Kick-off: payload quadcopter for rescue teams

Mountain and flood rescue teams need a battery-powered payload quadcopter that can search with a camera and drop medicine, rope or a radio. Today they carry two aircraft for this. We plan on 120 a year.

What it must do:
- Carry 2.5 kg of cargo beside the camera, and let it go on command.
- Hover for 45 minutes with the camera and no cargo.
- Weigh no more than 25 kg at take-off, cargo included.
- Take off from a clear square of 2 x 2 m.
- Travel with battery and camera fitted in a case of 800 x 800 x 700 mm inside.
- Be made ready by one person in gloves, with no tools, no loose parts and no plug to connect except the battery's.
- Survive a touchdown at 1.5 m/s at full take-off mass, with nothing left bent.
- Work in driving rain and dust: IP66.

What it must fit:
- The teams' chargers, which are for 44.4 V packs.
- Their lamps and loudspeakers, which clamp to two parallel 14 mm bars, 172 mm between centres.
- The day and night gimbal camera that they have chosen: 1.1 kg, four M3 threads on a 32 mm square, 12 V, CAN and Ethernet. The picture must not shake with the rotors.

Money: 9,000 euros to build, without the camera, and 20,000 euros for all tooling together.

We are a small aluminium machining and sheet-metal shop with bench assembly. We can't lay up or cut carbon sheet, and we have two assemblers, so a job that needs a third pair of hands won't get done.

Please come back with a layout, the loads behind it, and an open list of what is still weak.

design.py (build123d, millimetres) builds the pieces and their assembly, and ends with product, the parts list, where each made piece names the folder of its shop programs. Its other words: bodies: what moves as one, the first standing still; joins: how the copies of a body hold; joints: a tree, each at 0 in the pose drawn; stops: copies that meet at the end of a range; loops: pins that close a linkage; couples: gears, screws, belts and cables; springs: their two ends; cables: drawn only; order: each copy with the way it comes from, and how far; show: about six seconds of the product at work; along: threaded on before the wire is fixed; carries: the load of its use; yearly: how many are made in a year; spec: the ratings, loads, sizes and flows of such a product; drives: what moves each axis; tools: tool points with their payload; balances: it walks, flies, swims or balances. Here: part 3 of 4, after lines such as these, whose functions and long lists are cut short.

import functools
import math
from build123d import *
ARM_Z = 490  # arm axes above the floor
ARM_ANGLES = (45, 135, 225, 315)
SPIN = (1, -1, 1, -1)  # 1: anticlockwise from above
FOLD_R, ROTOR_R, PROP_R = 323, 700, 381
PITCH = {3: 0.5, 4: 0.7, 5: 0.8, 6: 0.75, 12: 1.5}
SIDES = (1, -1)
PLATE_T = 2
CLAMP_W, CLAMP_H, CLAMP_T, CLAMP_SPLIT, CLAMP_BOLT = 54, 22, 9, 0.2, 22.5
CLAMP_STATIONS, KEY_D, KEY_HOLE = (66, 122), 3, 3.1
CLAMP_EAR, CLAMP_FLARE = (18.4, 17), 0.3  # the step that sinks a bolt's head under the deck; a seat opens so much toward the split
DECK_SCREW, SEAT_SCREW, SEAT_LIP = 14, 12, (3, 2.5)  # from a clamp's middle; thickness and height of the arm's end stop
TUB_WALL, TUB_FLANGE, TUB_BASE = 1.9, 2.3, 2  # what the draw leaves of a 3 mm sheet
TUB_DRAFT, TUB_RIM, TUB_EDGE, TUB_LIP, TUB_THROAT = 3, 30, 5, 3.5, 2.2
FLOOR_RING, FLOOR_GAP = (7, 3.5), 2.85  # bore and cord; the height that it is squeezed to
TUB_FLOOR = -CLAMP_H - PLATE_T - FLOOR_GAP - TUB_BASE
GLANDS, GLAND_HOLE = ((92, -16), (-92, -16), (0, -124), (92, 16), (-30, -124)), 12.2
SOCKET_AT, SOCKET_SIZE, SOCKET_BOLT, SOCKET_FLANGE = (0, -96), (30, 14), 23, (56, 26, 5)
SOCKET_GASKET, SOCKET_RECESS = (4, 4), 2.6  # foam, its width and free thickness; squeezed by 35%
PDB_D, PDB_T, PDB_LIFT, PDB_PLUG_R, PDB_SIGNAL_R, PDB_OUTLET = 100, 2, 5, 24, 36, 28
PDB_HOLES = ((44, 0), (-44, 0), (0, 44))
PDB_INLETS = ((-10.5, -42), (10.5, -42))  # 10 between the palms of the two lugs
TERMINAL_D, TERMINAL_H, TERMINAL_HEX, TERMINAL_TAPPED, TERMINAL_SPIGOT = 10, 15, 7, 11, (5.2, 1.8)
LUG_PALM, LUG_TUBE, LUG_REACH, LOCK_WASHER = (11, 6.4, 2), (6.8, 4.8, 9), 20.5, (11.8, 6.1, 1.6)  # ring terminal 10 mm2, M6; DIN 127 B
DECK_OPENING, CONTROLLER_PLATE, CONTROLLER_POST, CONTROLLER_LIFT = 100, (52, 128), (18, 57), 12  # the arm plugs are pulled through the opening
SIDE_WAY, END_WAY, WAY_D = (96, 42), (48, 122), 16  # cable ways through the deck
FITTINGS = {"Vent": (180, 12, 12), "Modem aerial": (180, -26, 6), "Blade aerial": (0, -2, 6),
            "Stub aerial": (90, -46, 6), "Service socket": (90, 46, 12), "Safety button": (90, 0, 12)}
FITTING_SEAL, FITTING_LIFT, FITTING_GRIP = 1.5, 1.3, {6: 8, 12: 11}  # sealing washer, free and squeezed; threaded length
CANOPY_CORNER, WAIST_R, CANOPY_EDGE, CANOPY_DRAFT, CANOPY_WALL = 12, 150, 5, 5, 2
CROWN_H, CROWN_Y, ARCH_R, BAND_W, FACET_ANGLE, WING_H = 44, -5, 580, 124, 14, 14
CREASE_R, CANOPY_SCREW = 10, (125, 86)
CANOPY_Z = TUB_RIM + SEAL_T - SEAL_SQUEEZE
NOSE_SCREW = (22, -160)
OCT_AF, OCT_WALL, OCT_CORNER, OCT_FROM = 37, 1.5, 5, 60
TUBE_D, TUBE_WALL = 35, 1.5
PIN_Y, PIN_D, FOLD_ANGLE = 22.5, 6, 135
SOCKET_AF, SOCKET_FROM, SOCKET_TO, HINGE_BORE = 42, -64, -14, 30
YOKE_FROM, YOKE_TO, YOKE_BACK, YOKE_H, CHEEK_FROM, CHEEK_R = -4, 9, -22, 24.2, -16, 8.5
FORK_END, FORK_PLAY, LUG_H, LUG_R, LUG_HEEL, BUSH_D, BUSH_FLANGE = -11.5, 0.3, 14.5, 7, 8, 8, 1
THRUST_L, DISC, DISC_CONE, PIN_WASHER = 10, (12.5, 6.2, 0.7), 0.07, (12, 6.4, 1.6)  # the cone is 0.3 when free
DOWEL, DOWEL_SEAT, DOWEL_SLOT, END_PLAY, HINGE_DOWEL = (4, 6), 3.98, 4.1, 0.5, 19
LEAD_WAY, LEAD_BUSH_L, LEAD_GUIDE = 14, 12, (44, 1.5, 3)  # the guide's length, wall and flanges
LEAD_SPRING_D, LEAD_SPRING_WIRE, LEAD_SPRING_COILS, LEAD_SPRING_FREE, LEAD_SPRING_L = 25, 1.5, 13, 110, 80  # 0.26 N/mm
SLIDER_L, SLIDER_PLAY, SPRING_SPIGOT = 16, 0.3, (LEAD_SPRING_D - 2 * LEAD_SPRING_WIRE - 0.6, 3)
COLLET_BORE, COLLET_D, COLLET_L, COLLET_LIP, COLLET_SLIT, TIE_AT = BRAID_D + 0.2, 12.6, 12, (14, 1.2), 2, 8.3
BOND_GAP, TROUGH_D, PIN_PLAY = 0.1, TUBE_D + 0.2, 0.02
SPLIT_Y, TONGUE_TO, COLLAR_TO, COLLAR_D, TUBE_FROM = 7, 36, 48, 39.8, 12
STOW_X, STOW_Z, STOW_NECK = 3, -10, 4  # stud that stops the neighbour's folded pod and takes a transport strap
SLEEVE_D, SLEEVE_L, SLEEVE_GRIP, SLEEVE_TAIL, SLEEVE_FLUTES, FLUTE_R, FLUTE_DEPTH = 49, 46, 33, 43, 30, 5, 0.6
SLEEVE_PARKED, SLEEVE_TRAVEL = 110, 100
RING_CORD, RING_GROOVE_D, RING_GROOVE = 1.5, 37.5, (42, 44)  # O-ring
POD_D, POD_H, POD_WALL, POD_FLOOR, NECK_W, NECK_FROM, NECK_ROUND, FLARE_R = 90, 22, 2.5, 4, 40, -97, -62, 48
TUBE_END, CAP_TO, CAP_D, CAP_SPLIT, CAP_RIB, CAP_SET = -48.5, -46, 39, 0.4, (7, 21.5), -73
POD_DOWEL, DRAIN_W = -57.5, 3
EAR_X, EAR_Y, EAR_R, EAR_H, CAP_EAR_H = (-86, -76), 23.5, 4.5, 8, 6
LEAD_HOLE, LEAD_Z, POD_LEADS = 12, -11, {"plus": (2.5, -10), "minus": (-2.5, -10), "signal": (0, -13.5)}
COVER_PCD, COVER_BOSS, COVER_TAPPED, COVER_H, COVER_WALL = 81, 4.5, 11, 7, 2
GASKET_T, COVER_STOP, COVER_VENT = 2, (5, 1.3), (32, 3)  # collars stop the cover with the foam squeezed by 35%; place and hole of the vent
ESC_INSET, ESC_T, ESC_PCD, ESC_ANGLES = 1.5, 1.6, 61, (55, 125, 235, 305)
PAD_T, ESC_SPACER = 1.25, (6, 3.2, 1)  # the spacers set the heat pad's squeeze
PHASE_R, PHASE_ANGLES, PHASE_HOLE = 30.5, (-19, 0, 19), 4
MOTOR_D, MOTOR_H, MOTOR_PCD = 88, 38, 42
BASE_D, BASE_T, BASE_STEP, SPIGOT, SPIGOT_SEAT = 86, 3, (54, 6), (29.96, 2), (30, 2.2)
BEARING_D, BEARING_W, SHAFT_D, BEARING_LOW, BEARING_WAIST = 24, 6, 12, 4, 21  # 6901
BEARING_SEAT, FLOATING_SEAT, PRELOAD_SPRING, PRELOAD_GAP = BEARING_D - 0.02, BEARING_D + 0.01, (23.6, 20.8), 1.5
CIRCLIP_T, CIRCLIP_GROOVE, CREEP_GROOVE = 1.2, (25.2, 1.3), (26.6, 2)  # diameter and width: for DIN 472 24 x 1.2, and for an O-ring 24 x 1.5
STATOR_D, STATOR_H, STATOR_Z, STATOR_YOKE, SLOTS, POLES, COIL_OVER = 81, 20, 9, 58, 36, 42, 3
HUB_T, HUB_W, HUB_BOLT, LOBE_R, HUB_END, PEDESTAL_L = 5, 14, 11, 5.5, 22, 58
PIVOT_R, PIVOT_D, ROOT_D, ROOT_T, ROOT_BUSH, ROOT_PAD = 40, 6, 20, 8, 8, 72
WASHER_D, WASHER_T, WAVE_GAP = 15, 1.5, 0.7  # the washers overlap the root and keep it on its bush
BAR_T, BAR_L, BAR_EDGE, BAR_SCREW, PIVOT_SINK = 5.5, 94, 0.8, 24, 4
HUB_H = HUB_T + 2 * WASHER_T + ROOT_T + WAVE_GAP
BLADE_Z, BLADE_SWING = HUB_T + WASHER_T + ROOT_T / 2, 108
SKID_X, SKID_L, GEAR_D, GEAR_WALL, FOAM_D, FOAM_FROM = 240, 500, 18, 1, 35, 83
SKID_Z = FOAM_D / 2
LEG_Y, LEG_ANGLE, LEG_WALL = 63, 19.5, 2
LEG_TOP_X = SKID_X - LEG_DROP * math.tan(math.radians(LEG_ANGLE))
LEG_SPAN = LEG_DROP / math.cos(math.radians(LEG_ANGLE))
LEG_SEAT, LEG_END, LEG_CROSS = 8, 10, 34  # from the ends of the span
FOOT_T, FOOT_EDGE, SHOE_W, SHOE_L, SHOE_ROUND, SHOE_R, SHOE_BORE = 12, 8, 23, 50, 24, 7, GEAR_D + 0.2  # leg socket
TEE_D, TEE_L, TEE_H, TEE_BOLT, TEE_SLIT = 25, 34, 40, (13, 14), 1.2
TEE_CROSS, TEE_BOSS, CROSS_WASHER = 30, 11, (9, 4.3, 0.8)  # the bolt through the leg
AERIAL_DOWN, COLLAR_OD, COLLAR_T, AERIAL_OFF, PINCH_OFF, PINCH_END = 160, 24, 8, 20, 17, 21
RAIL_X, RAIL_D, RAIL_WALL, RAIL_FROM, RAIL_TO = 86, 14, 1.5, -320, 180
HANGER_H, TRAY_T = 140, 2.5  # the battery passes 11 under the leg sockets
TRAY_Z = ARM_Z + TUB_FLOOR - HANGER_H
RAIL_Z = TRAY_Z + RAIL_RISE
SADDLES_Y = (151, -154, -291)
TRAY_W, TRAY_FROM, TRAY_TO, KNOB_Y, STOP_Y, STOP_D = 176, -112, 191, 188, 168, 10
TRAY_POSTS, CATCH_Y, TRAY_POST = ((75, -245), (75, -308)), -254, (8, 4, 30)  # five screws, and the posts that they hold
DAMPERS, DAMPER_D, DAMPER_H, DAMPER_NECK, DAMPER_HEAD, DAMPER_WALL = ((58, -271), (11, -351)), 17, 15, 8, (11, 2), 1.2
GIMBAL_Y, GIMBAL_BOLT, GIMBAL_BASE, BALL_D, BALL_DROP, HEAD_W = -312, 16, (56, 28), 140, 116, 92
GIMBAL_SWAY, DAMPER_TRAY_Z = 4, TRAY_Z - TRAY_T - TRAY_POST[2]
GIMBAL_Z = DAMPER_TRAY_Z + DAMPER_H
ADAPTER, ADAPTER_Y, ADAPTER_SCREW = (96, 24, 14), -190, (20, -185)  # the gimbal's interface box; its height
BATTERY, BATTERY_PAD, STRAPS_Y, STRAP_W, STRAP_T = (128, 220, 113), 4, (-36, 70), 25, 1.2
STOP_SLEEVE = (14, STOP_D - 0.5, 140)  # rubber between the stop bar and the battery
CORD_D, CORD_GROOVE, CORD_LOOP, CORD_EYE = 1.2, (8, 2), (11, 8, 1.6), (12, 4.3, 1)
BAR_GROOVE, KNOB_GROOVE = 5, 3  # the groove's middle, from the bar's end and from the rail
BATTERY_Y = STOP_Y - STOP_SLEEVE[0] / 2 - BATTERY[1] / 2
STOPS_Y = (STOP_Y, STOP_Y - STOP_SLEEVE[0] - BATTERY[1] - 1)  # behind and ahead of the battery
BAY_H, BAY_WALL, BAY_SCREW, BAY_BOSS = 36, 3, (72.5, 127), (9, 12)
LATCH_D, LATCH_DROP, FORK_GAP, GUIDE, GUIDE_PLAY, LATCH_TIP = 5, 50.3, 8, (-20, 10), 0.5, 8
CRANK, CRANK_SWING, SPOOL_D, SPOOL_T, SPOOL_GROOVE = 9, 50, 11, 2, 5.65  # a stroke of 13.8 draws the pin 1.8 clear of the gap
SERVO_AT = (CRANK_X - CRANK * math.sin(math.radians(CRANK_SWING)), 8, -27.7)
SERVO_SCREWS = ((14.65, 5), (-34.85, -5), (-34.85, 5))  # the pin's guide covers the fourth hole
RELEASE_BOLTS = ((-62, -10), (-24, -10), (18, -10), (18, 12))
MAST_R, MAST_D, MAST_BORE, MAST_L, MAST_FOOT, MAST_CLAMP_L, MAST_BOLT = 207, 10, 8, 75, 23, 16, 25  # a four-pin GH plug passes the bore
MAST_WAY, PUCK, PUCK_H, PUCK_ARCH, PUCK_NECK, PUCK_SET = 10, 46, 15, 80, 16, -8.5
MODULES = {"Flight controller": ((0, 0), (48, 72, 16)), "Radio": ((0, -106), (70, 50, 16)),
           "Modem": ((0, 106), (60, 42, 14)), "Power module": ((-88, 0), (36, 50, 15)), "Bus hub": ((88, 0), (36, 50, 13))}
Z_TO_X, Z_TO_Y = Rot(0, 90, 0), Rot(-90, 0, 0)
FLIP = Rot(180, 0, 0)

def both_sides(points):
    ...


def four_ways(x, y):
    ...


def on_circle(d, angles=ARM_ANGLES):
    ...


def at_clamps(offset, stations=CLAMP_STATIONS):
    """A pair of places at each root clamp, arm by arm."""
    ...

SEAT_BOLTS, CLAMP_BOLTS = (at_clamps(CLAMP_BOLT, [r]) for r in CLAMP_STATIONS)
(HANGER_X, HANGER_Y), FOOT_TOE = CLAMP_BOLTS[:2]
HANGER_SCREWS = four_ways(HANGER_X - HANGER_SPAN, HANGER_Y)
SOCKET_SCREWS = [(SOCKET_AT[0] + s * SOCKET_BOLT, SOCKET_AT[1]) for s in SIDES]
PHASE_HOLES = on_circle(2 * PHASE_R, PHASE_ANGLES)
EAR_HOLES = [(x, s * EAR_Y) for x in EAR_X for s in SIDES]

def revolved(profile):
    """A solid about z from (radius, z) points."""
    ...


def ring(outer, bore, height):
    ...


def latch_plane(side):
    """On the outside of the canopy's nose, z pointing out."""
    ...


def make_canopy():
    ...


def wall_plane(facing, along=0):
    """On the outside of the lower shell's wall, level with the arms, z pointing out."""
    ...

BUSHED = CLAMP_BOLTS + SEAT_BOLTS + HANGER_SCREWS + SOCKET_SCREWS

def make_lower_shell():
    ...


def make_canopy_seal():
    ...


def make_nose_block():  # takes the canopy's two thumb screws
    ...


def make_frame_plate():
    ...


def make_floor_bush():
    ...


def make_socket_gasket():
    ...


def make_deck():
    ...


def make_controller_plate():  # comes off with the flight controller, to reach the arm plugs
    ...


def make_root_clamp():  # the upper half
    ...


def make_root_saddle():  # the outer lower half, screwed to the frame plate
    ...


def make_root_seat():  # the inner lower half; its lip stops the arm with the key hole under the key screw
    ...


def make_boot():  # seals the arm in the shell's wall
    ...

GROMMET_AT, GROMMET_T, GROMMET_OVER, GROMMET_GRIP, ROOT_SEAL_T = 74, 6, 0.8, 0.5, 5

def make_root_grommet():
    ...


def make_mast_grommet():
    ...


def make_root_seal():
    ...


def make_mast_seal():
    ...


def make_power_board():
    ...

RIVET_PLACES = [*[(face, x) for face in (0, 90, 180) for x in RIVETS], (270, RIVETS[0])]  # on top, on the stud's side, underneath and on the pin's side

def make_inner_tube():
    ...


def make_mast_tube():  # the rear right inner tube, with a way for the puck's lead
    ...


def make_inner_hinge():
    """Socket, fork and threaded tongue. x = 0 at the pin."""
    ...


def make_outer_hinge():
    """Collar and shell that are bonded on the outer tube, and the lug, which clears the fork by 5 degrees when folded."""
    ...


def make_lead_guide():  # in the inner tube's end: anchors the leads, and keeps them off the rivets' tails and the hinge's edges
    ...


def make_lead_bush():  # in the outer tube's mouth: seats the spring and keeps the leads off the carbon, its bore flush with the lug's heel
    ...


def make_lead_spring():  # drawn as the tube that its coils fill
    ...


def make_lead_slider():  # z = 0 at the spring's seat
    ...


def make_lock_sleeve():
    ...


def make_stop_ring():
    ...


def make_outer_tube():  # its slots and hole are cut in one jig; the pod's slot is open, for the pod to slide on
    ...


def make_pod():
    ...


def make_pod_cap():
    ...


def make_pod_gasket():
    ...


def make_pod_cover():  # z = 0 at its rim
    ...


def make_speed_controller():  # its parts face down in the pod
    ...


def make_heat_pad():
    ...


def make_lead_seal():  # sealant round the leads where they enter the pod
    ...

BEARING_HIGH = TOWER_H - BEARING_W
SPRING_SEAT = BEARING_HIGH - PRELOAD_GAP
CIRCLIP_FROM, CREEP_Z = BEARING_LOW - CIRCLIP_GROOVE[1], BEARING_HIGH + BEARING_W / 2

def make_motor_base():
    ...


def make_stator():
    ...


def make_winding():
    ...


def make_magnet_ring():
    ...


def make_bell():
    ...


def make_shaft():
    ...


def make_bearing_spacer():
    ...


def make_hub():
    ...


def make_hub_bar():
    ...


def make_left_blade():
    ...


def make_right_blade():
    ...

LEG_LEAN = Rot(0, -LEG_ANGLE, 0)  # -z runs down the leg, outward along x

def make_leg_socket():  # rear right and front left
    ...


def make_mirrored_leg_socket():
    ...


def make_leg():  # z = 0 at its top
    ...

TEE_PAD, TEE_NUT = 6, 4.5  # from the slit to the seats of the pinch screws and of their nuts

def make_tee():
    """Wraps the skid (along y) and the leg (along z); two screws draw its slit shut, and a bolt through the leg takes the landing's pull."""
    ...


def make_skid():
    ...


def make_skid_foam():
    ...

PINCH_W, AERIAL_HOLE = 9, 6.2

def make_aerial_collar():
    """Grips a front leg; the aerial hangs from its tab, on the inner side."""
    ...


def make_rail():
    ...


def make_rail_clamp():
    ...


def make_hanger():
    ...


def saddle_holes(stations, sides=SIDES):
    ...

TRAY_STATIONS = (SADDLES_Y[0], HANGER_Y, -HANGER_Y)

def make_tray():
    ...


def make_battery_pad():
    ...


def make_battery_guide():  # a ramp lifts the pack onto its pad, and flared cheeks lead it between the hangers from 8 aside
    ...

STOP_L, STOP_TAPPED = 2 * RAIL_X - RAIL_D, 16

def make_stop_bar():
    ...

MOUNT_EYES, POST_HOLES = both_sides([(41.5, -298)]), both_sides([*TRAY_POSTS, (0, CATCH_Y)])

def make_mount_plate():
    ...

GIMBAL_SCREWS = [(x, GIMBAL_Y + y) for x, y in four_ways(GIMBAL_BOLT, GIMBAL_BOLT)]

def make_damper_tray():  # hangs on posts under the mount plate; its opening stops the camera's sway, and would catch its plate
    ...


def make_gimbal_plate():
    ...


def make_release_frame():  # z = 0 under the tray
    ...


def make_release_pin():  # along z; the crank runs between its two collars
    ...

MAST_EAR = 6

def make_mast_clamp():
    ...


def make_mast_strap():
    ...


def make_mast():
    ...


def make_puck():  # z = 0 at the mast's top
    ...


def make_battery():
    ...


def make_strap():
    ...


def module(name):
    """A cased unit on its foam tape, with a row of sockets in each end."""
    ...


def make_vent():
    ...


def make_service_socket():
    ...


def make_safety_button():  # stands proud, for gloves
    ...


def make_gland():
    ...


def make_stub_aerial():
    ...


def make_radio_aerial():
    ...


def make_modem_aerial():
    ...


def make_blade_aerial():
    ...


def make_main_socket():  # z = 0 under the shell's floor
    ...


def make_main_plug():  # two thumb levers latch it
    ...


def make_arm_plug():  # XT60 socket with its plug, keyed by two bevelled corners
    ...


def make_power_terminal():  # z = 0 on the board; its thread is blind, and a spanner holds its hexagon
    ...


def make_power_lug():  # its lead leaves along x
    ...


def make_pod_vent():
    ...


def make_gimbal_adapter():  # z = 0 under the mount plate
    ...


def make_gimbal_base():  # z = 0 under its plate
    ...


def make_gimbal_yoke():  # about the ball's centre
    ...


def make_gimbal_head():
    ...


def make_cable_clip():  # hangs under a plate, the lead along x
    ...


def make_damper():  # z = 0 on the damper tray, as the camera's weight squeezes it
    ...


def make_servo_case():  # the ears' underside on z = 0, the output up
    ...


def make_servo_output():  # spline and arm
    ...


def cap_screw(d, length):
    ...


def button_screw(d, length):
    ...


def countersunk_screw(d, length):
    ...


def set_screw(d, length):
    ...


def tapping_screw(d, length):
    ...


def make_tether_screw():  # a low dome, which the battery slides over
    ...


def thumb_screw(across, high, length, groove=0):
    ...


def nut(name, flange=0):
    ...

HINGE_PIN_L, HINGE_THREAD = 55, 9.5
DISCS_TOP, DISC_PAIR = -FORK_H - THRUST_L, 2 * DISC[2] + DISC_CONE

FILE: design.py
def shoulder_screw(length):  # z = 0 at the shoulder's end
    with BuildPart() as pin:
        add(revolved([(0, -HINGE_THREAD), (2.5, -HINGE_THREAD), (2.5, 0), ((PIN_D - PIN_PLAY) / 2, 0), ((PIN_D - PIN_PLAY) / 2, length),
                      (5, length), (5, length + 4), (4.5, length + 4.5), (0, length + 4.5)]))
        with BuildSketch(Plane.XY.offset(length + 4.5)):
            RegularPolygon(1.5, 6, major_radius=False)
        extrude(amount=-2.4, mode=Mode.SUBTRACT)
    return pin.part


def make_hinge_bush():
    return revolved([(3.02, -7), (BUSH_D / 2, -7), (BUSH_D / 2, 0), (6, 0), (6, BUSH_FLANGE), (3.02, BUSH_FLANGE)])


def make_disc_spring():  # as squeezed; z = 0 under its rim
    outer, bore, thick = DISC
    return revolved([(outer / 2, 0), (outer / 2, thick), (bore / 2, thick + DISC_CONE), (bore / 2, DISC_CONE)])


BLIND_RIVET_D = 4  # body diameter
BLIND_RIVET_GRIP = 4.0  # the socket's wall and the tube's
BLIND_RIVET_HEAD = 8.4  # head diameter
BLIND_RIVET_RIM = 0.59  # thickness of the head's rim, over the sheet
BLIND_RIVET_CROWN = 1.7  # height of the head over the sheet
BLIND_RIVET_SINK = 0.0  # depth of the 120 degree countersink, 0 for a dome head
BLIND_RIVET_BULB = 5.8  # diameter of the set blind end
BLIND_RIVET_MANDREL = 2.45  # mandrel diameter


def make_blind_rivet_body():
    bore, back = BLIND_RIVET_MANDREL / 2, -BLIND_RIVET_GRIP
    with BuildPart() as body:
        with BuildSketch(Plane.XZ):
            with BuildLine():
                Polyline((BLIND_RIVET_HEAD / 2, BLIND_RIVET_RIM), (BLIND_RIVET_HEAD / 2, 0), (BLIND_RIVET_D / 2, -BLIND_RIVET_SINK), (BLIND_RIVET_D / 2, back))
                Spline((BLIND_RIVET_D / 2, back), (BLIND_RIVET_BULB / 2, back - 0.4 * BLIND_RIVET_D), (0.54 * BLIND_RIVET_D, back - BLIND_RIVET_D), tangents=((1, 0), (-0.2, -1)))  # swollen by the mandrel
                Polyline((0.54 * BLIND_RIVET_D, back - BLIND_RIVET_D), (bore, back - BLIND_RIVET_D), (bore, BLIND_RIVET_CROWN))
                ThreePointArc((bore, BLIND_RIVET_CROWN), (0.32 * BLIND_RIVET_HEAD, BLIND_RIVET_RIM + 0.72 * (BLIND_RIVET_CROWN - BLIND_RIVET_RIM)), (BLIND_RIVET_HEAD / 2, BLIND_RIVET_RIM))
            make_face()
        revolve(axis=Axis.Z)
    return body.part


def make_blind_rivet_mandrel():
    top, tail = 0.3 * BLIND_RIVET_CROWN, -BLIND_RIVET_GRIP - BLIND_RIVET_D
    with BuildPart() as mandrel:
        with Locations((0, 0, (top + tail) / 2)):
            Cylinder(BLIND_RIVET_MANDREL / 2, top - tail)  # broken off inside the head
        with Locations((0, 0, tail - 0.2 * BLIND_RIVET_D)):
            Cylinder(0.46 * BLIND_RIVET_D, 0.4 * BLIND_RIVET_D)
        fillet(mandrel.edges().group_by(Axis.Z)[0], 0.25 * BLIND_RIVET_D)
    return mandrel.part


CIRCLIP_LUG, CIRCLIP_BACK, CIRCLIP_HOLE, CIRCLIP_GAP = 4.4, 2.6, 2, 5.2


def make_circlip():  # sprung into its groove
    outer = CIRCLIP_GROOVE[0] / 2
    reach, across = outer - CIRCLIP_LUG + CIRCLIP_HOLE, CIRCLIP_GAP / 2 + CIRCLIP_HOLE
    turn = math.asin(across / reach)
    with BuildPart() as clip:
        with BuildSketch():
            Circle(outer + CIRCLIP_BACK)
            with Locations((0, -0.2 * CIRCLIP_BACK)):
                Circle(outer - 0.8 * CIRCLIP_BACK, mode=Mode.SUBTRACT)
            with Locations(Rot(0, 0, math.degrees(turn)) * Pos(-CIRCLIP_GAP / 4, -outer)):
                Rectangle(2 * CIRCLIP_HOLE + CIRCLIP_GAP / 2, 2 * CIRCLIP_LUG)
            mirror(about=Plane.YZ)
            Circle(outer, mode=Mode.INTERSECT)
            Rectangle(CIRCLIP_GAP, 2 * outer, align=(Align.CENTER, Align.MAX), mode=Mode.SUBTRACT)
            with Locations(*both_sides([(across, -reach * math.cos(turn))])):
                Circle(CIRCLIP_HOLE / 2, mode=Mode.SUBTRACT)
        extrude(amount=CIRCLIP_T)
    return clip.part


TIE_STRAP, TIE_HEAD = (2.5, 1), (5, 3.6, 4.7)


def make_cable_tie():  # closed round a collet along z, its tail cut off
    r, (width, thick) = COLLET_D / 2, TIE_STRAP
    with BuildPart() as tie:
        with BuildSketch():
            for radius, mode in ((r + thick, Mode.ADD), (r, Mode.SUBTRACT)):
                Circle(radius, mode=mode)
                Rectangle(radius, radius, align=Align.MAX, mode=mode)
        extrude(amount=width / 2, both=True)
        with Locations((-r - thick / 2, -r - TIE_HEAD[1] / 2)):
            Box(*TIE_HEAD)
    return tie.part


def make_insert():
    return revolved([(2, -6), (2.5, -6), (2.5, 0), (2, 0)])


def dowel(d, length):
    return revolved([(0, 0), (0.4 * d, 0), (d / 2, 0.1 * d), (d / 2, length - 0.1 * d), (0.4 * d, length), (0, length)])


def o_ring(middle, cord):
    with BuildPart() as body:
        Torus(middle / 2, cord / 2)
    return body.part


def tube_plug(d, wall, depth):
    bore = d / 2 - wall + 0.02
    return revolved([(0, -depth), (bore - 1, -depth), (bore, 2 - depth), (bore, 0), (d / 2, 0), (d / 2, 2), (0, 2)])


def make_deck_grommet():  # z = 0 on the deck
    bore, neck, lip = WAY_D / 2 - 2, WAY_D / 2, WAY_D / 2 + 1.5
    half = [(neck, PLATE_T / 2), (lip, PLATE_T / 2), (lip - 0.7, PLATE_T / 2 + 1.5), (bore + 0.7, PLATE_T / 2 + 1.5), (bore, PLATE_T / 2 + 0.8)]
    return revolved([(r, z - PLATE_T / 2) for r, z in half + [(r, -z) for r, z in reversed(half)]])


# ======================================================================== places

BODY = Pos(0, 0, ARM_Z)
ARMS = [BODY * Rot(0, 0, a) for a in ARM_ANGLES]
ROOTS = [arm * Pos(OCT_FROM, 0, 0) for arm in ARMS]
HINGES = [arm * Pos(FOLD_R, 0, 0) for arm in ARMS]
RIVET_HEADS = [hinge * Rot(a, 0, 0) * Pos(x, 0, SOCKET_AF / 2) for hinge in HINGES for a, x in RIVET_PLACES]
PINS = [hinge * Pos(0, PIN_Y, 0) for hinge in HINGES]
GUIDES = [hinge * Pos(SOCKET_TO, 0, 0) * Z_TO_X for hinge in HINGES]
LEAD_SPRING_X = TUBE_FROM + LEAD_BUSH_L
SLIDER_X = LEAD_SPRING_X + LEAD_SPRING_L
SLIDERS = [hinge * Pos(SLIDER_X, 0, 0) * Z_TO_X for hinge in HINGES]
MOTORS = [arm * Pos(ROTOR_R, 0, 0) for arm in ARMS]
HUBS = [motor * Pos(0, 0, MOTOR_H) * Rot(0, 0, 90) for motor in MOTORS]
PIVOTS = [hub * Rot(0, 0, a) * Pos(PIVOT_R, 0, 0) for hub in HUBS for a in (0, 180)]
CLAMPS = [arm * Pos(r, 0, 0) for arm in ARMS for r in CLAMP_STATIONS]
FEET = [Pos(sx * LEG_TOP_X, sy * LEG_Y, ARM_Z + TUB_FLOOR) * Rot(0, 0, 90 - 90 * sx) for sx, sy in four_ways(1, 1)]
LEGS = [foot * LEG_LEAN for foot in FEET]
TEES = [leg * Pos(0, 0, -LEG_SPAN) for leg in LEGS]
COLLARS = [LEGS[1] * Pos(0, 0, -AERIAL_DOWN - COLLAR_T / 2), LEGS[3] * Pos(0, 0, COLLAR_T / 2 - AERIAL_DOWN) * FLIP]
AERIALS = [leg * Pos(-AERIAL_OFF, 0, -AERIAL_DOWN - COLLAR_T / 2) * FLIP for leg in LEGS[1::2]]

SKID_ENDS = [Pos(sx * SKID_X, sy * SKID_L / 2, SKID_Z) * Rot(-90 * sy, 0, 0) for sx, sy in four_ways(1, 1)]
RAIL_ENDS = [Pos(sx * RAIL_X, y, RAIL_Z) * Rot(-90 * sy, 0, 0) for sx in SIDES for sy, y in zip(SIDES, (RAIL_TO, RAIL_FROM))]
CANOPY = BODY * Pos(0, 0, CANOPY_Z)
LATCHES = [CANOPY * latch_plane(s).location for s in SIDES]
WALL = {name: BODY * wall_plane(facing, along) * Pos(0, 0, FITTING_LIFT) for name, (facing, along, _) in FITTINGS.items()}
LARGE_FITTINGS, SMALL_FITTINGS = ([name for name in FITTINGS if FITTINGS[name][2] == d] for d in (12, 6))
ON_WALL, IN_WALL = Pos(0, 0, -FITTING_LIFT), Pos(0, 0, -FITTING_LIFT - TUB_WALL) * FLIP
FRAME_TOP, DECK_TOP, FLOOR = ARM_Z - CLAMP_H, ARM_Z + CLAMP_H + PLATE_T, ARM_Z + TUB_FLOOR
PDB_TOP, TRAY_UNDER = FRAME_TOP + PDB_LIFT + PDB_T, TRAY_Z - TRAY_T
POWER_LUGS = [Pos(x, y, PDB_TOP + TERMINAL_H) * Rot(0, 0, -90) for x, y in PDB_INLETS]
RELEASE = Pos(0, 0, TRAY_UNDER)
SERVO = RELEASE * Pos(*SERVO_AT) * FLIP
HORN = SERVO * Rot(0, 0, 90 - CRANK_SWING)
BALL = Pos(0, GIMBAL_Y, GIMBAL_Z - BALL_DROP)
MAST = ARMS[0] * Pos(MAST_R, 0, 0)
PUCK_AT = MAST * Pos(0, 0, MAST_FOOT + MAST_L) * Rot(0, 0, 45)
FRAME_UNDER, CONTROLLER_TOP = FRAME_TOP - PLATE_T, DECK_TOP + CONTROLLER_LIFT + PLATE_T
DISCS = [Pos(0, 0, DISCS_TOP - DISC_PAIR) * turn * Pos(0, 0, z) for turn, z in ((Pos(), DISC[2]), (Pos(), 0), (FLIP, 0), (FLIP, DISC[2]))]
UNDER_DISCS = Pos(0, 0, DISCS_TOP - 2 * DISC_PAIR) * FLIP
POST_L = CANOPY_Z + WING_H - CANOPY_WALL - TUB_RIM
ESC_Z = -POD_FLOOR - ESC_SPACER[2] - ESC_T
COVER_Z = -POD_H - COVER_STOP[1]


def at(places, z, under=False):
    return [Pos(x, y, z) * (FLIP if under else Pos()) for x, y in places]


def each(frames, places):
    return [frame * place for frame in frames for place in places]


def point(frame, x=0, y=0, z=0):
    return [round(v, 3) for v in (frame * Pos(x, y, z)).position]


def way(frame, x=0, y=0, z=0):
    return [round(v, 5) for v in (frame * Pos(x, y, z)).position - frame.position]


def copies(places, piece):
    return [place * piece for place in places]


CANOPY_SEATS = at(both_sides([CANOPY_SCREW]), ARM_Z + CANOPY_Z + WING_H)
SERVO_CLIP_X = TRAY_W / 2 - 8  # at the tray's edge, where it holds the servo's lead clear of it
CLIPS = [Pos(SERVO_CLIP_X, GLANDS[3][1], TRAY_UNDER), *[Pos(GLANDS[k][0], -150, TRAY_UNDER) * Rot(0, 0, -90) for k in (2, 4)]]

if __name__ == "__main__":
    lock_nut = nut("ISO10511 M3")
    assembly = Compound(children=[
        BODY * make_lower_shell(),  # Lower shell-1
        *copies(at(BUSHED, FLOOR), make_floor_bush()),  # Floor bush
        *copies(at(BUSHED, FRAME_UNDER - FLOOR_GAP / 2), o_ring(sum(FLOOR_RING), FLOOR_RING[1])),  # Floor O-ring
        Pos(0, 0, FRAME_UNDER) * make_frame_plate(),  # Frame plate-1
        Pos(0, 0, DECK_TOP - PLATE_T) * make_deck(),  # Deck-1
        *copies(at(four_ways(*SIDE_WAY) + four_ways(*END_WAY), DECK_TOP), make_deck_grommet()),  # Deck grommet
        *copies(at(at_clamps(DECK_SCREW), DECK_TOP), button_screw(4, 8)),  # Deck screw
        *copies(each(CLAMPS[::2], [FLIP]), make_root_seat()),  # Root seat
        *copies(each(CLAMPS[1::2], [FLIP]), make_root_saddle()),  # Root saddle
        *copies(at(at_clamps(SEAT_SCREW), FRAME_UNDER, True), button_screw(3, 8)),  # Seat screw
        *copies(CLAMPS, make_root_clamp()),  # Root clamp
        *copies(each(CLAMPS[::2], [Pos(0, 0, CLAMP_H)]), set_screw(KEY_D, 5)),  # Key screw
        *copies(at(SEAT_BOLTS, ARM_Z + CLAMP_EAR[1]), cap_screw(4, 55)),  # Seat bolt
        *copies(at(CLAMP_BOLTS, ARM_Z + CLAMP_EAR[1]), cap_screw(4, 55)),  # Clamp bolt
        *copies(at(HANGER_SCREWS, FRAME_TOP), button_screw(4, 14)),  # Frame screw
        BODY * Pos(0, 0, TUB_RIM) * make_canopy_seal(),  # Canopy seal-1
        CANOPY * make_canopy(),  # Canopy-1
        *copies(at(both_sides([CANOPY_SCREW]), ARM_Z + TUB_RIM), ring(6, 3, POST_L)),  # Canopy post
        *copies(at(both_sides([CANOPY_SCREW]), ARM_Z + TUB_RIM - TUB_FLANGE, True), button_screw(3, 8)),  # Post screw
        *copies(CANOPY_SEATS, ring(7, 3.2, 0.5)),  # Screw seal
        *copies(each(CANOPY_SEATS, [Pos(0, 0, 0.5)]), button_screw(3, 8)),  # Canopy screw
        CANOPY * make_nose_block(),  # Nose block-1
        *copies(at(both_sides([NOSE_SCREW]), ARM_Z + TUB_RIM - TUB_FLANGE, True), tapping_screw(2.9, 9.5)),  # Nose screw
        *copies(each(LATCHES, [Pos(0, 0, -CANOPY_WALL - 0.3)]), make_insert()),  # Nose insert
        *copies(LATCHES, ring(9, 4.3, 0.8)),  # Knob seal
        *copies(each(LATCHES, [Pos(0, 0, 0.8)]), thumb_screw(12, 9, 8)),  # Canopy knob
        *copies(at(PDB_HOLES, FRAME_TOP), ring(6, 3.2, PDB_LIFT)),  # Board spacer
        Pos(0, 0, PDB_TOP - PDB_T) * make_power_board(),  # Power board-1
        *copies(at(PDB_HOLES, FRAME_UNDER, True), button_screw(3, 16)),  # Board bolt
        *copies(at(PDB_HOLES, PDB_TOP), lock_nut),  # Board nut
        *copies(each(ARMS, [Pos(PDB_PLUG_R, 0, PDB_TOP - ARM_Z)]), make_arm_plug()),  # Arm plug
        *copies(at(PDB_INLETS, PDB_TOP), make_power_terminal()),  # Power terminal
        *copies(POWER_LUGS, make_power_lug()),  # Power lug
        *copies(each(POWER_LUGS, [Pos(0, 0, LUG_PALM[2])]), ring(*LOCK_WASHER)),  # Terminal washer
        *copies(each(POWER_LUGS, [Pos(0, 0, LUG_PALM[2] + LOCK_WASHER[2])]), button_screw(6, 12)),  # Terminal screw
        Pos(*SOCKET_AT, FLOOR) * make_main_socket(),  # Main socket-1
        Pos(*SOCKET_AT, FLOOR) * make_main_plug(),  # Main plug-1
        Pos(*SOCKET_AT, FLOOR - (SOCKET_RECESS + SOCKET_GASKET[1]) / 2) * make_socket_gasket(),  # Socket gasket-1
        *copies(at(SOCKET_SCREWS, FLOOR - SOCKET_FLANGE[2], True), button_screw(4, 20)),  # Socket bolt
        *copies(at(SOCKET_SCREWS, FRAME_TOP), nut("ISO10511 M4")),  # Socket nut
        *copies(at(GLANDS, FLOOR, True), make_gland()),  # Gland
        WALL["Vent"] * make_vent(),  # Vent-1
        WALL["Service socket"] * make_service_socket(),  # Service socket-1
        WALL["Safety button"] * make_safety_button(),  # Safety button-1
        WALL["Modem aerial"] * make_modem_aerial(),  # Modem aerial-1
        WALL["Blade aerial"] * make_blade_aerial(),  # Blade aerial-1
        WALL["Stub aerial"] * make_stub_aerial(),  # Stub aerial-1
        *copies(each([WALL[n] for n in LARGE_FITTINGS], [ON_WALL]), ring(16, 12, FITTING_SEAL)),  # Fitting seal
        *copies(each([WALL[n] for n in SMALL_FITTINGS], [ON_WALL]), ring(10, 6, FITTING_SEAL)),  # Aerial seal
        *copies(at(GLANDS, FLOOR + TUB_BASE) + each([WALL[n] for n in LARGE_FITTINGS], [IN_WALL]), nut("ISO4035 M12x1.5")),  # Gland nut
        *copies(each([WALL[n] for n in SMALL_FITTINGS], [IN_WALL]) + each(AERIALS, [Pos(0, 0, -COLLAR_T) * FLIP]), nut("ISO4035 M6x0.75")),  # Aerial nut
        *copies(at(four_ways(*CONTROLLER_POST), DECK_TOP), ring(6, 3, CONTROLLER_LIFT)),  # Plate post
        Pos(0, 0, CONTROLLER_TOP - PLATE_T) * make_controller_plate(),  # Controller plate-1
        *copies(at(four_ways(*CONTROLLER_POST), DECK_TOP - PLATE_T, True) + at(four_ways(*CONTROLLER_POST), CONTROLLER_TOP), button_screw(3, 6)),  # Plate screw
        Pos(*MODULES["Flight controller"][0], CONTROLLER_TOP) * module("Flight controller"),  # Flight controller-1
        Pos(*MODULES["Radio"][0], DECK_TOP) * module("Radio"),  # Radio-1
        Pos(*MODULES["Modem"][0], DECK_TOP) * module("Modem"),  # Modem-1
        Pos(*MODULES["Power module"][0], DECK_TOP) * module("Power module"),  # Power module-1
        Pos(*MODULES["Bus hub"][0], DECK_TOP) * module("Bus hub"),  # Bus hub-1

        ROOTS[0] * make_mast_tube(),  # Mast tube-1
        ARMS[0] * Pos(GROMMET_AT, 0, 0) * Z_TO_X * make_mast_grommet(),  # Mast grommet-1
        ARMS[0] * Pos(GROMMET_AT - ROOT_SEAL_T, 0, 0) * Z_TO_X * make_mast_seal(),  # Mast seal-1
        *copies(ROOTS[1:], make_inner_tube()),  # Inner tube
        *copies(each(ARMS[1:], [Pos(GROMMET_AT, 0, 0) * Z_TO_X]), make_root_grommet()),  # Root grommet
        *copies(each(ARMS[1:], [Pos(GROMMET_AT - ROOT_SEAL_T, 0, 0) * Z_TO_X]), make_root_seal()),  # Root seal
        *copies([BODY * wall_plane(a) * Rot(0, -TUB_DRAFT, 0) for a in ARM_ANGLES], make_boot()),  # Boot
        *copies(GUIDES, make_lead_guide()),  # Lead guide
        *copies(each(GUIDES, [Pos(0, 0, -LEAD_GUIDE[0] - TIE_AT)]), make_cable_tie()),  # Guide tie
        *copies(HINGES, make_inner_hinge()),  # Inner hinge
        *copies(RIVET_HEADS, make_blind_rivet_body()),  # Rivet
        *copies(RIVET_HEADS, make_blind_rivet_mandrel()),  # Rivet mandrel
        *copies(each(HINGES, [Pos(STOW_X, YOKE_BACK, STOW_Z) * Rot(90, 0, 0)]), shoulder_screw(STOW_NECK)),  # Strap stud
        *copies(each(PINS, [Pos(0, 0, YOKE_H + PIN_WASHER[2] - HINGE_PIN_L)]), shoulder_screw(HINGE_PIN_L)),  # Hinge pin
        *copies(each(PINS, [Pos(0, 0, YOKE_H), UNDER_DISCS]), ring(*PIN_WASHER)),  # Pin washer
        *copies(each(PINS, [Pos(0, 0, DISCS_TOP)]), ring(BUSH_D - 0.03, PIN_D + 0.03, THRUST_L)),  # Thrust sleeve
        *copies(each(PINS, DISCS), make_disc_spring()),  # Disc spring
        *copies(each(PINS, [UNDER_DISCS * Pos(0, 0, PIN_WASHER[2])]), nut("ISO10511 M5", 12)),  # Pin nut
        *copies(HINGES, make_outer_hinge()),  # Outer hinge
        *copies(each(PINS, [Pos(0, 0, LUG_H), Pos(0, 0, -LUG_H) * FLIP]), make_hinge_bush()),  # Hinge bush
        *copies(each(HINGES, [Pos(TUBE_FROM, 0, 0)]), make_outer_tube()),  # Outer tube
        *copies(each(HINGES, [Pos(TUBE_FROM, 0, 0)]), make_lead_bush()),  # Lead bush
        *copies(each(HINGES, [Pos(LEAD_SPRING_X, 0, 0) * Z_TO_X]), make_lead_spring()),  # Lead spring
        *copies(SLIDERS, make_lead_slider()),  # Lead slider
        *copies(each(SLIDERS, [Pos(0, 0, SLIDER_L + TIE_AT)]), make_cable_tie()),  # Slider tie
        *copies(each(HINGES, [Pos(HINGE_DOWEL, COLLAR_D / 2 - 0.1 - DOWEL[1], 0) * Z_TO_Y]), dowel(*DOWEL)),  # Hinge dowel
        *copies(each(HINGES, [Pos(SLEEVE_PARKED, 0, 0) * Z_TO_X]), make_lock_sleeve()),  # Lock sleeve
        *copies(each(HINGES, [Pos(SLEEVE_PARKED + sum(RING_GROOVE) / 2, 0, 0) * Z_TO_X]), o_ring((TUBE_D + RING_GROOVE_D) / 2, RING_CORD)),  # Sleeve O-ring
        *copies(each(HINGES, [Pos(SLEEVE_PARKED + SLEEVE_L, 0, 0) * Z_TO_X]), make_stop_ring()),  # Stop ring

        *copies(MOTORS, make_pod()),  # Pod
        *copies(each(MOTORS, [Pos(TUBE_END + 0.5, 0, LEAD_Z) * Z_TO_X]), make_lead_seal()),  # Lead seal
        *copies(MOTORS, make_pod_cap()),  # Pod cap
        *copies(each(MOTORS, at(EAR_HOLES, CAP_EAR_H)), cap_screw(3, 12)),  # Cap screw
        *copies(each(MOTORS, [Pos(CAP_SET, 0, CAP_RIB[1])]), button_screw(4, 6)),  # Crest screw
        *copies(each(MOTORS, [Pos(POD_DOWEL, 0, -POD_H)]), dowel(*DOWEL)),  # Pod dowel
        *copies(each(MOTORS, [Pos(0, 0, -POD_FLOOR - (ESC_SPACER[2] + PAD_T) / 2)]), make_heat_pad()),  # Heat pad
        *copies(each(MOTORS, at(on_circle(ESC_PCD, ESC_ANGLES), -POD_FLOOR, True)), ring(*ESC_SPACER)),  # Controller spacer
        *copies(each(MOTORS, at(PHASE_HOLES, -POD_FLOOR)), ring(PHASE_HOLE - 0.04, 3, POD_FLOOR + BASE_T)),  # Phase seal
        *copies(each(MOTORS, [Pos(0, 0, ESC_Z + ESC_T) * FLIP]), make_speed_controller()),  # Speed controller
        *copies(each(MOTORS, at(on_circle(ESC_PCD, ESC_ANGLES), ESC_Z, True)), button_screw(3, 6)),  # Controller screw
        *copies(each(MOTORS, [Pos(0, 0, -POD_H - (COVER_STOP[1] + GASKET_T) / 2)]), make_pod_gasket()),  # Pod gasket
        *copies(each(MOTORS, [Pos(0, 0, COVER_Z)]), make_pod_cover()),  # Pod cover
        *copies(each(MOTORS, [Pos(COVER_VENT[0], 0, COVER_Z - COVER_H + COVER_WALL)]), make_pod_vent()),  # Pod vent
        *copies(each(MOTORS, at(on_circle(COVER_PCD), COVER_Z - 3, True)), cap_screw(3, 10)),  # Cover screw
        *copies(MOTORS, make_motor_base()),  # Motor base
        *copies(each(MOTORS, at(on_circle(MOTOR_PCD), -POD_FLOOR, True)), countersunk_screw(4, 10)),  # Motor screw
        *copies(each(MOTORS, [Pos(0, 0, BEARING_LOW), Pos(0, 0, BEARING_HIGH)]), ring(BEARING_D, 15.9, BEARING_W)),  # Bearing outer ring
        *copies(each(MOTORS, [Pos(0, 0, BEARING_LOW), Pos(0, 0, BEARING_HIGH)]), ring(15.8, SHAFT_D, BEARING_W)),  # Bearing inner ring
        *copies(each(MOTORS, [Pos(0, 0, BEARING_LOW - CIRCLIP_T)]), make_circlip()),  # Bearing circlip
        *copies(each(MOTORS, [Pos(0, 0, CREEP_Z)]), o_ring((BEARING_D + CREEP_GROOVE[0]) / 2, RING_CORD)),  # Bearing O-ring
        *copies(each(MOTORS, [Pos(0, 0, BEARING_LOW + BEARING_W)]), make_bearing_spacer()),  # Bearing spacer
        *copies(each(MOTORS, [Pos(0, 0, SPRING_SEAT - 0.1)]), ring(*PRELOAD_SPRING, PRELOAD_GAP + 0.2)),  # Preload spring
        *copies(each(MOTORS, [Pos(0, 0, STATOR_Z)]), make_stator()),  # Stator
        *copies(each(MOTORS, [Pos(0, 0, STATOR_Z)]), make_winding()),  # Winding
        *copies(MOTORS, make_magnet_ring()),  # Magnet ring
        *copies(MOTORS, make_bell()),  # Bell
        *copies(MOTORS, make_shaft()),  # Shaft
        *copies(each(MOTORS, [Pos(0, 0, BEARING_LOW) * FLIP]), ring(15, 5.3, 1.2)),  # Shaft washer
        *copies(each(MOTORS, [Pos(0, 0, BEARING_LOW - 1.2) * FLIP]), button_screw(5, 10)),  # Shaft screw

        *copies(HUBS, make_hub()),  # Hub
        *copies(each(HUBS, at(four_ways(HUB_BOLT, HUB_BOLT), HUB_T)), cap_screw(4, 10)),  # Hub screw
        *copies(PIVOTS, dowel(PIVOT_D, 20)),  # Pivot pin
        *copies(each(PIVOTS, [Pos(0, 0, HUB_T), Pos(0, 0, BLADE_Z + ROOT_T / 2)]), ring(WASHER_D, PIVOT_D + 0.2, WASHER_T)),  # Blade washer
        *copies(each(PIVOTS, [Pos(0, 0, HUB_H - WAVE_GAP / 2 - 0.25)]), ring(12, 6.4, 0.5)),  # Wave washer
        *copies(each(PIVOTS, [Pos(0, 0, BLADE_Z - ROOT_T / 2)]), ring(ROOT_BUSH, PIVOT_D + 0.04, ROOT_T)),  # Blade bush
        *copies(each([p for k, p in enumerate(PIVOTS) if SPIN[k // 2] > 0], [Pos(0, 0, BLADE_Z)]), make_left_blade()),  # Left blade
        *copies(each([p for k, p in enumerate(PIVOTS) if SPIN[k // 2] < 0], [Pos(0, 0, BLADE_Z)]), make_right_blade()),  # Right blade
        *copies(each(HUBS, [Pos(0, 0, HUB_H)]), make_hub_bar()),  # Hub bar
        *copies(each(HUBS, at(both_sides([(BAR_SCREW, 0)]), HUB_H + BAR_T)), countersunk_screw(4, 16)),  # Bar screw

        *copies(FEET[::3], make_leg_socket()),  # Leg socket
        *copies(FEET[1:3], make_mirrored_leg_socket()),  # Mirrored leg socket
        *copies(each(LEGS, [Pos(0, 0, -LEG_SEAT)]), make_leg()),  # Leg
        *copies(each(LEGS, [Pos(0, -SHOE_W / 2, -LEG_CROSS) * Rot(90, 0, 0)]), button_screw(4, 30)),  # Leg bolt
        *copies(each(LEGS, [Pos(0, SHOE_W / 2, -LEG_CROSS) * Rot(-90, 0, 0)]), nut("ISO10511 M4")),  # Leg nut
        *copies(TEES, make_tee()),  # Tee
        *copies(each(TEES, [Pos(-TEE_PAD, s * TEE_BOLT[0], TEE_BOLT[1]) * Rot(0, -90, 0) for s in SIDES]), cap_screw(3, 16)),  # Tee screw
        *copies(each(TEES, [Pos(TEE_NUT, s * TEE_BOLT[0], TEE_BOLT[1]) * Z_TO_X for s in SIDES]), lock_nut),  # Tee nut
        *copies(each(TEES, [Pos(0, 0, TEE_CROSS) * Rot(0, 90 * s, 0) * Pos(0, 0, TEE_D / 2) for s in SIDES]), ring(*CROSS_WASHER)),  # Cross washer
        *copies(each(TEES, [Pos(-TEE_D / 2 - CROSS_WASHER[2], 0, TEE_CROSS) * Rot(0, -90, 0)]), button_screw(4, 35)),  # Cross bolt
        *copies(each(TEES, [Pos(TEE_D / 2 + CROSS_WASHER[2], 0, TEE_CROSS) * Z_TO_X]), nut("ISO10511 M4")),  # Cross nut
        *copies(each(SKID_ENDS[::2], [FLIP]), make_skid()),  # Skid
        *copies(SKID_ENDS, tube_plug(GEAR_D, GEAR_WALL, 12)),  # Skid plug
        *copies(each(SKID_ENDS, [Pos(0, 0, 2) * FLIP]), make_skid_foam()),  # Skid foam
        *copies(COLLARS, make_aerial_collar()),  # Aerial collar
        *copies(each(COLLARS, [Pos(PINCH_W / 2, PINCH_OFF, COLLAR_T / 2) * Z_TO_X]), cap_screw(3, 10)),  # Collar screw
        *copies(AERIALS, make_radio_aerial()),  # Radio aerial

        *copies([Pos(sx * RAIL_X, sy * HANGER_Y, TRAY_Z) * Rot(0, 0, 90 - 90 * sx) for sx, sy in four_ways(1, 1)], make_hanger()),  # Hanger
        *copies([Pos(s * RAIL_X, RAIL_TO, RAIL_Z) * Rot(90, 0, 0) for s in SIDES], make_rail()),  # Rail
        *copies(RAIL_ENDS, tube_plug(RAIL_D, RAIL_WALL, 8)),  # Rail plug
        Pos(0, 0, TRAY_Z) * make_tray(),  # Tray-1
        Pos(0, 0, TRAY_Z) * make_mount_plate(),  # Mount plate-1
        *copies([Pos(s * RAIL_X, y, TRAY_Z) * Rot(0, 0, 90 - 90 * s) for y in SADDLES_Y for s in SIDES], make_rail_clamp()),  # Rail clamp
        *copies(at(saddle_holes(TRAY_STATIONS + SADDLES_Y[1:], [-1]), TRAY_UNDER, True), button_screw(4, 12)),  # Rail screw
        *copies(at(saddle_holes(TRAY_STATIONS + SADDLES_Y[1:], [1]), TRAY_UNDER, True), button_screw(4, 20)),  # Pinch screw
        Pos(0, 0, TRAY_Z) * make_battery_pad(),  # Battery pad-1
        Pos(0, 0, TRAY_Z) * make_battery_guide(),  # Battery guide-1
        *copies(at(both_sides([BAY_SCREW]), TRAY_UNDER, True), tapping_screw(3.5, 9.5)),  # Guide screw
        Pos(0, BATTERY_Y, TRAY_Z + BATTERY_PAD) * make_battery(),  # Battery-1
        *copies(at([(0, y) for y in STRAPS_Y], TRAY_Z), make_strap()),  # Strap
        *copies([Pos(-STOP_L / 2, y, RAIL_Z) * Z_TO_X for y in STOPS_Y], make_stop_bar()),  # Stop bar
        *copies([Pos(-STOP_SLEEVE[2] / 2, y, RAIL_Z) * Z_TO_X for y in STOPS_Y], ring(*STOP_SLEEVE)),  # Stop sleeve
        *copies([Pos(s * (RAIL_X + RAIL_D / 2), STOPS_Y[1], RAIL_Z) * Rot(0, 90 * s, 0) for s in SIDES], button_screw(4, 25)),  # Stop screw
        *copies(CLIPS, make_cable_clip()),  # Cable clip
        Pos(RAIL_X + RAIL_D / 2, STOP_Y, RAIL_Z) * Z_TO_X * thumb_screw(18, 7, 25, KNOB_GROOVE),  # Red knob-1
        Pos(-RAIL_X - RAIL_D / 2, STOP_Y, RAIL_Z) * Rot(0, -90, 0) * thumb_screw(18, 7, 25, KNOB_GROOVE),  # Black knob-1
        *copies([*[Pos(s * (RAIL_X + RAIL_D / 2), STOP_Y, RAIL_Z) * Rot(0, 90 * s, 0) * Pos(0, 0, KNOB_GROOVE - CORD_LOOP[2] / 2) for s in SIDES],
                 Pos(STOP_L / 2 - BAR_GROOVE - CORD_LOOP[2] / 2, STOP_Y, RAIL_Z) * Z_TO_X], ring(*CORD_LOOP)),  # Lanyard loop
        Pos(0, KNOB_Y, TRAY_Z) * make_tether_screw(),  # Tether screw-1
        Pos(0, KNOB_Y, TRAY_UNDER - CORD_EYE[2]) * ring(*CORD_EYE),  # Lanyard eye-1
        Pos(0, KNOB_Y, TRAY_UNDER - CORD_EYE[2]) * FLIP * nut("ISO10511 M4", 10),  # Catch nut-1
        Pos(0, CATCH_Y, TRAY_Z) * thumb_screw(14, 4, 10),  # Catch screw-1
        Pos(0, ADAPTER_Y, TRAY_UNDER) * make_gimbal_adapter(),  # Gimbal adapter-1
        *copies(at(both_sides([ADAPTER_SCREW]), TRAY_Z), button_screw(4, 8)),  # Adapter screw
        *copies(at(POST_HOLES, DAMPER_TRAY_Z), ring(*TRAY_POST)),  # Tray post
        *copies(at(both_sides(TRAY_POSTS), TRAY_Z), ring(12, 4.3, 1)),  # Damper washer
        *copies(at(both_sides(TRAY_POSTS), TRAY_Z + 1) + at(POST_HOLES, DAMPER_TRAY_Z - TRAY_T, True), button_screw(4, 10)),  # Damper screw
        Pos(0, 0, DAMPER_TRAY_Z) * make_damper_tray(),  # Damper tray-1
        *copies(at(both_sides(DAMPERS), DAMPER_TRAY_Z), make_damper()),  # Damper
        Pos(0, 0, GIMBAL_Z) * make_gimbal_plate(),  # Gimbal plate-1

        Pos(0, GIMBAL_Y, GIMBAL_Z) * make_gimbal_base(),  # Gimbal base-1
        BALL * make_gimbal_yoke(),  # Gimbal yoke-1
        BALL * make_gimbal_head(),  # Gimbal head-1
        *copies(at(GIMBAL_SCREWS, GIMBAL_Z + TRAY_T), button_screw(3, 8)),  # Gimbal screw
        RELEASE * make_release_frame(),  # Release frame-1
        *copies(at(RELEASE_BOLTS, TRAY_Z), button_screw(3, 12)),  # Release bolt
        *copies(at(RELEASE_BOLTS, TRAY_UNDER - 4, True), lock_nut),  # Release nut
        RELEASE * Pos(0, 0, -LATCH_DROP) * Z_TO_X * make_release_pin(),  # Release pin-1
        SERVO * make_servo_case(),  # Servo case-1
        HORN * make_servo_output(),  # Servo output-1
        HORN * Pos(CRANK, 0, 16.6) * cap_screw(3, 4),  # Crank pin-1
        *copies([SERVO * Pos(x, -y, 2.5) for x, y in SERVO_SCREWS], tapping_screw(3.5, 9.5)),  # Servo screw

        MAST * make_mast_clamp(),  # Mast clamp-1
        MAST * FLIP * make_mast_strap(),  # Mast strap-1
        *copies(each([MAST], at([(0, s * MAST_BOLT) for s in SIDES], MAST_EAR)), cap_screw(3, 16)),  # Mast screw
        *copies(each([MAST], at([(0, s * MAST_BOLT) for s in SIDES], -MAST_EAR, True)), lock_nut),  # Mast nut
        MAST * Pos(0, 0, MAST_FOOT) * make_mast(),  # Mast-1
        PUCK_AT * make_puck(),  # Satellite puck-1
        PUCK_AT * Pos(MAST_D / 2 + 4, 0, PUCK_SET) * Z_TO_X * set_screw(3, 4),  # Puck screw-1
    ])


# ======================================================================== product

ALLOY, ANODISED, BRIGHT, BLACK = "aluminium 6061-T6", "#303032 anodised aluminium", "aluminium", "#2c2c2e plastic"
MOTOR_SET = "frameless brushless outrunner motor 8120, 100 KV, 44.4 V, 36 slots, 42 magnets, 50 A, windings potted in epoxy"
BLADES = "folding propeller blade 30 x 9, carbon fibre laminate, root 8 thick, sold in balanced pairs"
GIMBAL = "two-axis gimbal camera with brushless motors, daylight and infrared, 12 V 15 W, CAN control, Ethernet video"
SERVO_UNIT = "waterproof digital servo with aluminium arm, standard case, 6 V, 2 N m"
BLIND_RIVET = "blind rivet 4 x 8, dome, aluminium, grip 3 to 5"
MAIN_PLUG = "latching anti-spark battery connector, IP67, 8 mm bullets and four signal pins, 110 A lasting, 200 A peak"
SEALANT = "neutral-cure silicone sealant"
CORDS = "set of three coated steel cords 1.2, 140 long, on one M4 eye, each end crimped into a loop 8 inside"
GROOVED = ", with a groove 2 wide turned round it to 8"


def made(name, material=ALLOY, finish=ANODISED, **more):
    return {name: {"folder": name.lower().replace(" ", "_"), "material": material, "finish": finish, **more}}


def unit(name, material, finish, grams, *threads):
    return {"bought": name, "material": material, "finish": finish, "grams": grams, **({"threads": list(threads)} if threads else {})}


def standard(name, finish="blackened steel"):
    return {"bought": name, "finish": finish}


def thread(male, d, start, end, x=0, y=0):
    return {"male": male, "d": d, "pitch": PITCH[d], "from": [x, y, start], "to": [x, y, end]}


def knob(across, length, finish, more=""):
    return unit(f"knurled thumb screw M4 x {length}, head {across}{more}", "stainless steel", finish, 6, thread(True, 4, 0, -length))


BEARING = standard("BEARING 6901", "stainless steel")  # ordered as S6901-2RS C4: stainless, rubber sealed, with 0.018 to 0.033 of play, of which the two presses take 0.015
FLANGE_NUT = unit("flange lock nut M4, stainless, DIN 6926", "stainless steel", "stainless steel", 1.6, thread(False, 4, 0, 5))
CABLE_TIE = {**unit("cable tie 2.5 x 100, nylon, 80 N", "PA6", BLACK, 0.3), "flexible": True}
DOWEL_PIN = unit("dowel pin 4 m6 x 6, stainless, DIN 7", "stainless steel", "stainless steel", 0.6)
PIECES = {
    **made("Canopy", "ABS", "#f01818 paint"), **made("Lower shell", "ABS", BLACK), **made("Canopy seal", "foam", "black foam"),
    **made("Nose block", "PA12", BLACK), **made("Frame plate"), **made("Deck"), **made("Controller plate"),
    **made("Root clamp"), **made("Root seat"), **made("Root saddle"), **made("Socket gasket", "foam", "black foam"),
    **made("Power board", "FR4", "green"), **made("Speed controller", "FR4", "green"),
    **made("Inner tube", "aluminium 6063-T6"), **made("Root grommet", "rubber EPDM", "black rubber"), **made("Boot", "rubber EPDM", "black rubber"),
    **made("Mast tube", "aluminium 6063-T6"), **made("Mast grommet", "rubber EPDM", "black rubber"), **made("Floor bush", finish=BRIGHT),
    **made("Inner hinge"), **made("Outer hinge"), **made("Lock sleeve"), **made("Stop ring", "rubber EPDM", "black rubber"),
    **made("Lead guide", "PA12", BLACK), **made("Lead bush", "PA12", BLACK), **made("Battery guide", "PA12", BLACK),
    **made("Lead slider", "PA12", BLACK), **made("Lead spring", "stainless steel 304", "stainless steel"),
    **made("Pod"), **made("Pod cap"), **made("Pod gasket", "foam", "black foam"), **made("Pod cover", "PA12", BLACK),
    **made("Heat pad", "silicone", "grey"), **made("Motor base"), **made("Bell", finish="#48484a anodised aluminium"),
    **made("Shaft", "stainless steel 420", "steel"), **made("Bearing spacer", finish=BRIGHT),
    **made("Hub", "aluminium 7075-T6"), **made("Hub bar", "aluminium 7075-T6"),
    **made("Leg socket"), **made("Mirrored leg socket"), **made("Tee", "PA12", BLACK),
    **made("Skid foam", "foam", "black foam"), **made("Aerial collar", finish=BRIGHT),
    **made("Hanger"), **made("Rail"), **made("Rail clamp", finish=BRIGHT), **made("Stop bar"), **made("Battery pad", "rubber EPDM", "black rubber"),
    **made("Tray", finish="#48484a anodised aluminium"), **made("Mount plate", finish="#48484a anodised aluminium"), **made("Gimbal plate"), **made("Damper tray"),
    **made("Release frame", "PA12", BLACK), **made("Release pin", "stainless steel 303", "stainless steel"),
    **made("Mast clamp", "PA12", BLACK), **made("Mast strap", "PA12", BLACK), **made("Mast"),

    "Outer tube": unit("roll-wrapped carbon fibre tube 35 x 32, cut to length, drilled and slotted", "carbon fibre", BLACK, 78),
    "Leg": unit("roll-wrapped carbon fibre tube 18 x 14, ground outside to 0.05, 600 MPa in bending, cut to length and drilled", "carbon fibre", "#48484a plastic", 71),
    "Left blade": unit(BLADES + ", anticlockwise", "carbon fibre", BLACK, 62), "Right blade": unit(BLADES + ", clockwise", "carbon fibre", BLACK, 62),
    "Skid": unit("roll-wrapped carbon fibre tube 18 x 16, cut to length", "carbon fibre", BLACK, 41),
    "Stator": unit(MOTOR_SET, "electrical steel", "steel", 300), "Winding": unit(MOTOR_SET, "copper", "copper", 105),
    "Magnet ring": unit(MOTOR_SET, "steel", "blackened steel", 155),
    "Bearing outer ring": BEARING, "Bearing inner ring": BEARING,
    "Bearing circlip": unit("bore circlip DIN 472 24 x 1.2, groove 25.2 x 1.3, stainless", "stainless spring steel 301", "stainless steel", 1.4),
    "Bearing O-ring": standard("ORING 24x1.5", "black rubber"), "Guide tie": CABLE_TIE, "Slider tie": CABLE_TIE,
    "Preload spring": {**unit("wave spring washer for a 24 bearing seat, 23.6 x 20.8 x 0.3, free height 2.5, 40 N at 1.5", "stainless spring steel 301", "steel", 0.25), "flexible": True},
    "Battery": unit("lithium polymer battery 12S 44.4 V 42 Ah, 5 C, with 200 A fuse, protection board, thermistor and CAN current gauge", "lithium polymer", "dark grey plastic", 7300),
    "Strap": {**unit("hook and loop battery strap 25 mm", "fabric", "black", 18), "flexible": True},
    "Main socket": unit(MAIN_PLUG + ", panel socket", "PA6", BLACK, 32), "Main plug": unit(MAIN_PLUG + ", plug", "PA6", BLACK, 27),
    "Arm plug": unit("XT60 connector, board socket with its plug, 60 A", "PA6", "yellow plastic", 8),
    "Power terminal": unit("solder-in power terminal M6, tinned brass, blind thread, 200 A", "brass", "tin", 8,
                           {**thread(False, 6, TERMINAL_H, TERMINAL_H - TERMINAL_TAPPED), "pitch": 1}),
    "Power lug": unit("ring terminal 10 mm2, M6, crimped on and sleeved with heat-shrink tube", "copper, tinned", "tin", 3.6),
    "Terminal washer": unit("spring lock washer M6, DIN 127 B, 6.1 x 11.8 x 1.6", "stainless spring steel 301", "stainless steel", 0.9),
    "Flight controller": unit("flight controller 5 V 3 W, three inertial units, two barometers, input for a safety button", "aluminium", ANODISED, 90),
    "Radio": unit("control and video radio link with fan and two Ethernet ports, 12 V 8 W", "aluminium", ANODISED, 105),
    "Modem": unit("4G telemetry modem with Ethernet port, 5 V 4 W", "aluminium", ANODISED, 55),
    "Power module": unit("power module 44.4 V to 12 V 5 A, 6 V 3 A and 5 V 3 A", "aluminium", ANODISED, 50),
    "Bus hub": unit("CAN and PWM hub, 12 ports, with 5 V, 6 V and 12 V outlets", "ABS", BLACK, 35),
    "Satellite puck": unit("satellite receiver with compass, 5 V, CAN, four-pin socket", "ABS", BLACK, 45,
                           {**thread(False, 3, 0, 0), "from": [PUCK_NECK / 2, 0, PUCK_SET], "to": [MAST_D / 2, 0, PUCK_SET]}),
    "Gimbal base": unit(GIMBAL, "aluminium", ANODISED, 170, *[thread(False, 3, 0, -8, x, y) for x, y in four_ways(GIMBAL_BOLT, GIMBAL_BOLT)]),
    "Gimbal yoke": unit(GIMBAL, "aluminium", ANODISED, 330), "Gimbal head": unit(GIMBAL, "aluminium", "#242426 paint", 600),
    "Gimbal adapter": unit("interface box of the gimbal camera, 12 V, CAN and Ethernet, sealed plugs", "aluminium", "light grey paint", 45,
                           *[thread(False, 4, 0, -8, s * ADAPTER_SCREW[0], ADAPTER_SCREW[1] - ADAPTER_Y) for s in SIDES]),
    "Servo case": unit(SERVO_UNIT, "PA6", BLACK, 57),
    "Servo output": unit(SERVO_UNIT, "aluminium", BRIGHT, 4, thread(False, 3, 12.6, 16.6, CRANK)),
    "Vent": unit("membrane vent M12 x 1.5, IP68", "PA6", BLACK, 4, thread(True, 12, 0, -FITTING_GRIP[12])),
    "Pod vent": unit("self-adhesive membrane vent on a polyester backing, dia. 10, IP67", "PET", "white plastic", 0.03),
    "Service socket": unit("capped service socket M12 x 1.5, 4 pins, IP67", "brass", BLACK, 12, thread(True, 12, 0, -FITTING_GRIP[12])),
    "Safety button": unit("push button M12 x 1.5, momentary, IP67", "PA6", "yellow plastic", 8, thread(True, 12, 0, -FITTING_GRIP[12])),
    "Gland": unit("cable gland M12 x 1.5 with O-ring, IP68, for cables of 3 to 6.5", "PA6", BLACK, 4, thread(True, 12, 0, -FITTING_GRIP[12])),
    "Modem aerial": unit("4G whip aerial with elbow, bulkhead M6 x 0.75", "ABS", BLACK, 12, thread(True, 6, 0, -FITTING_GRIP[6])),
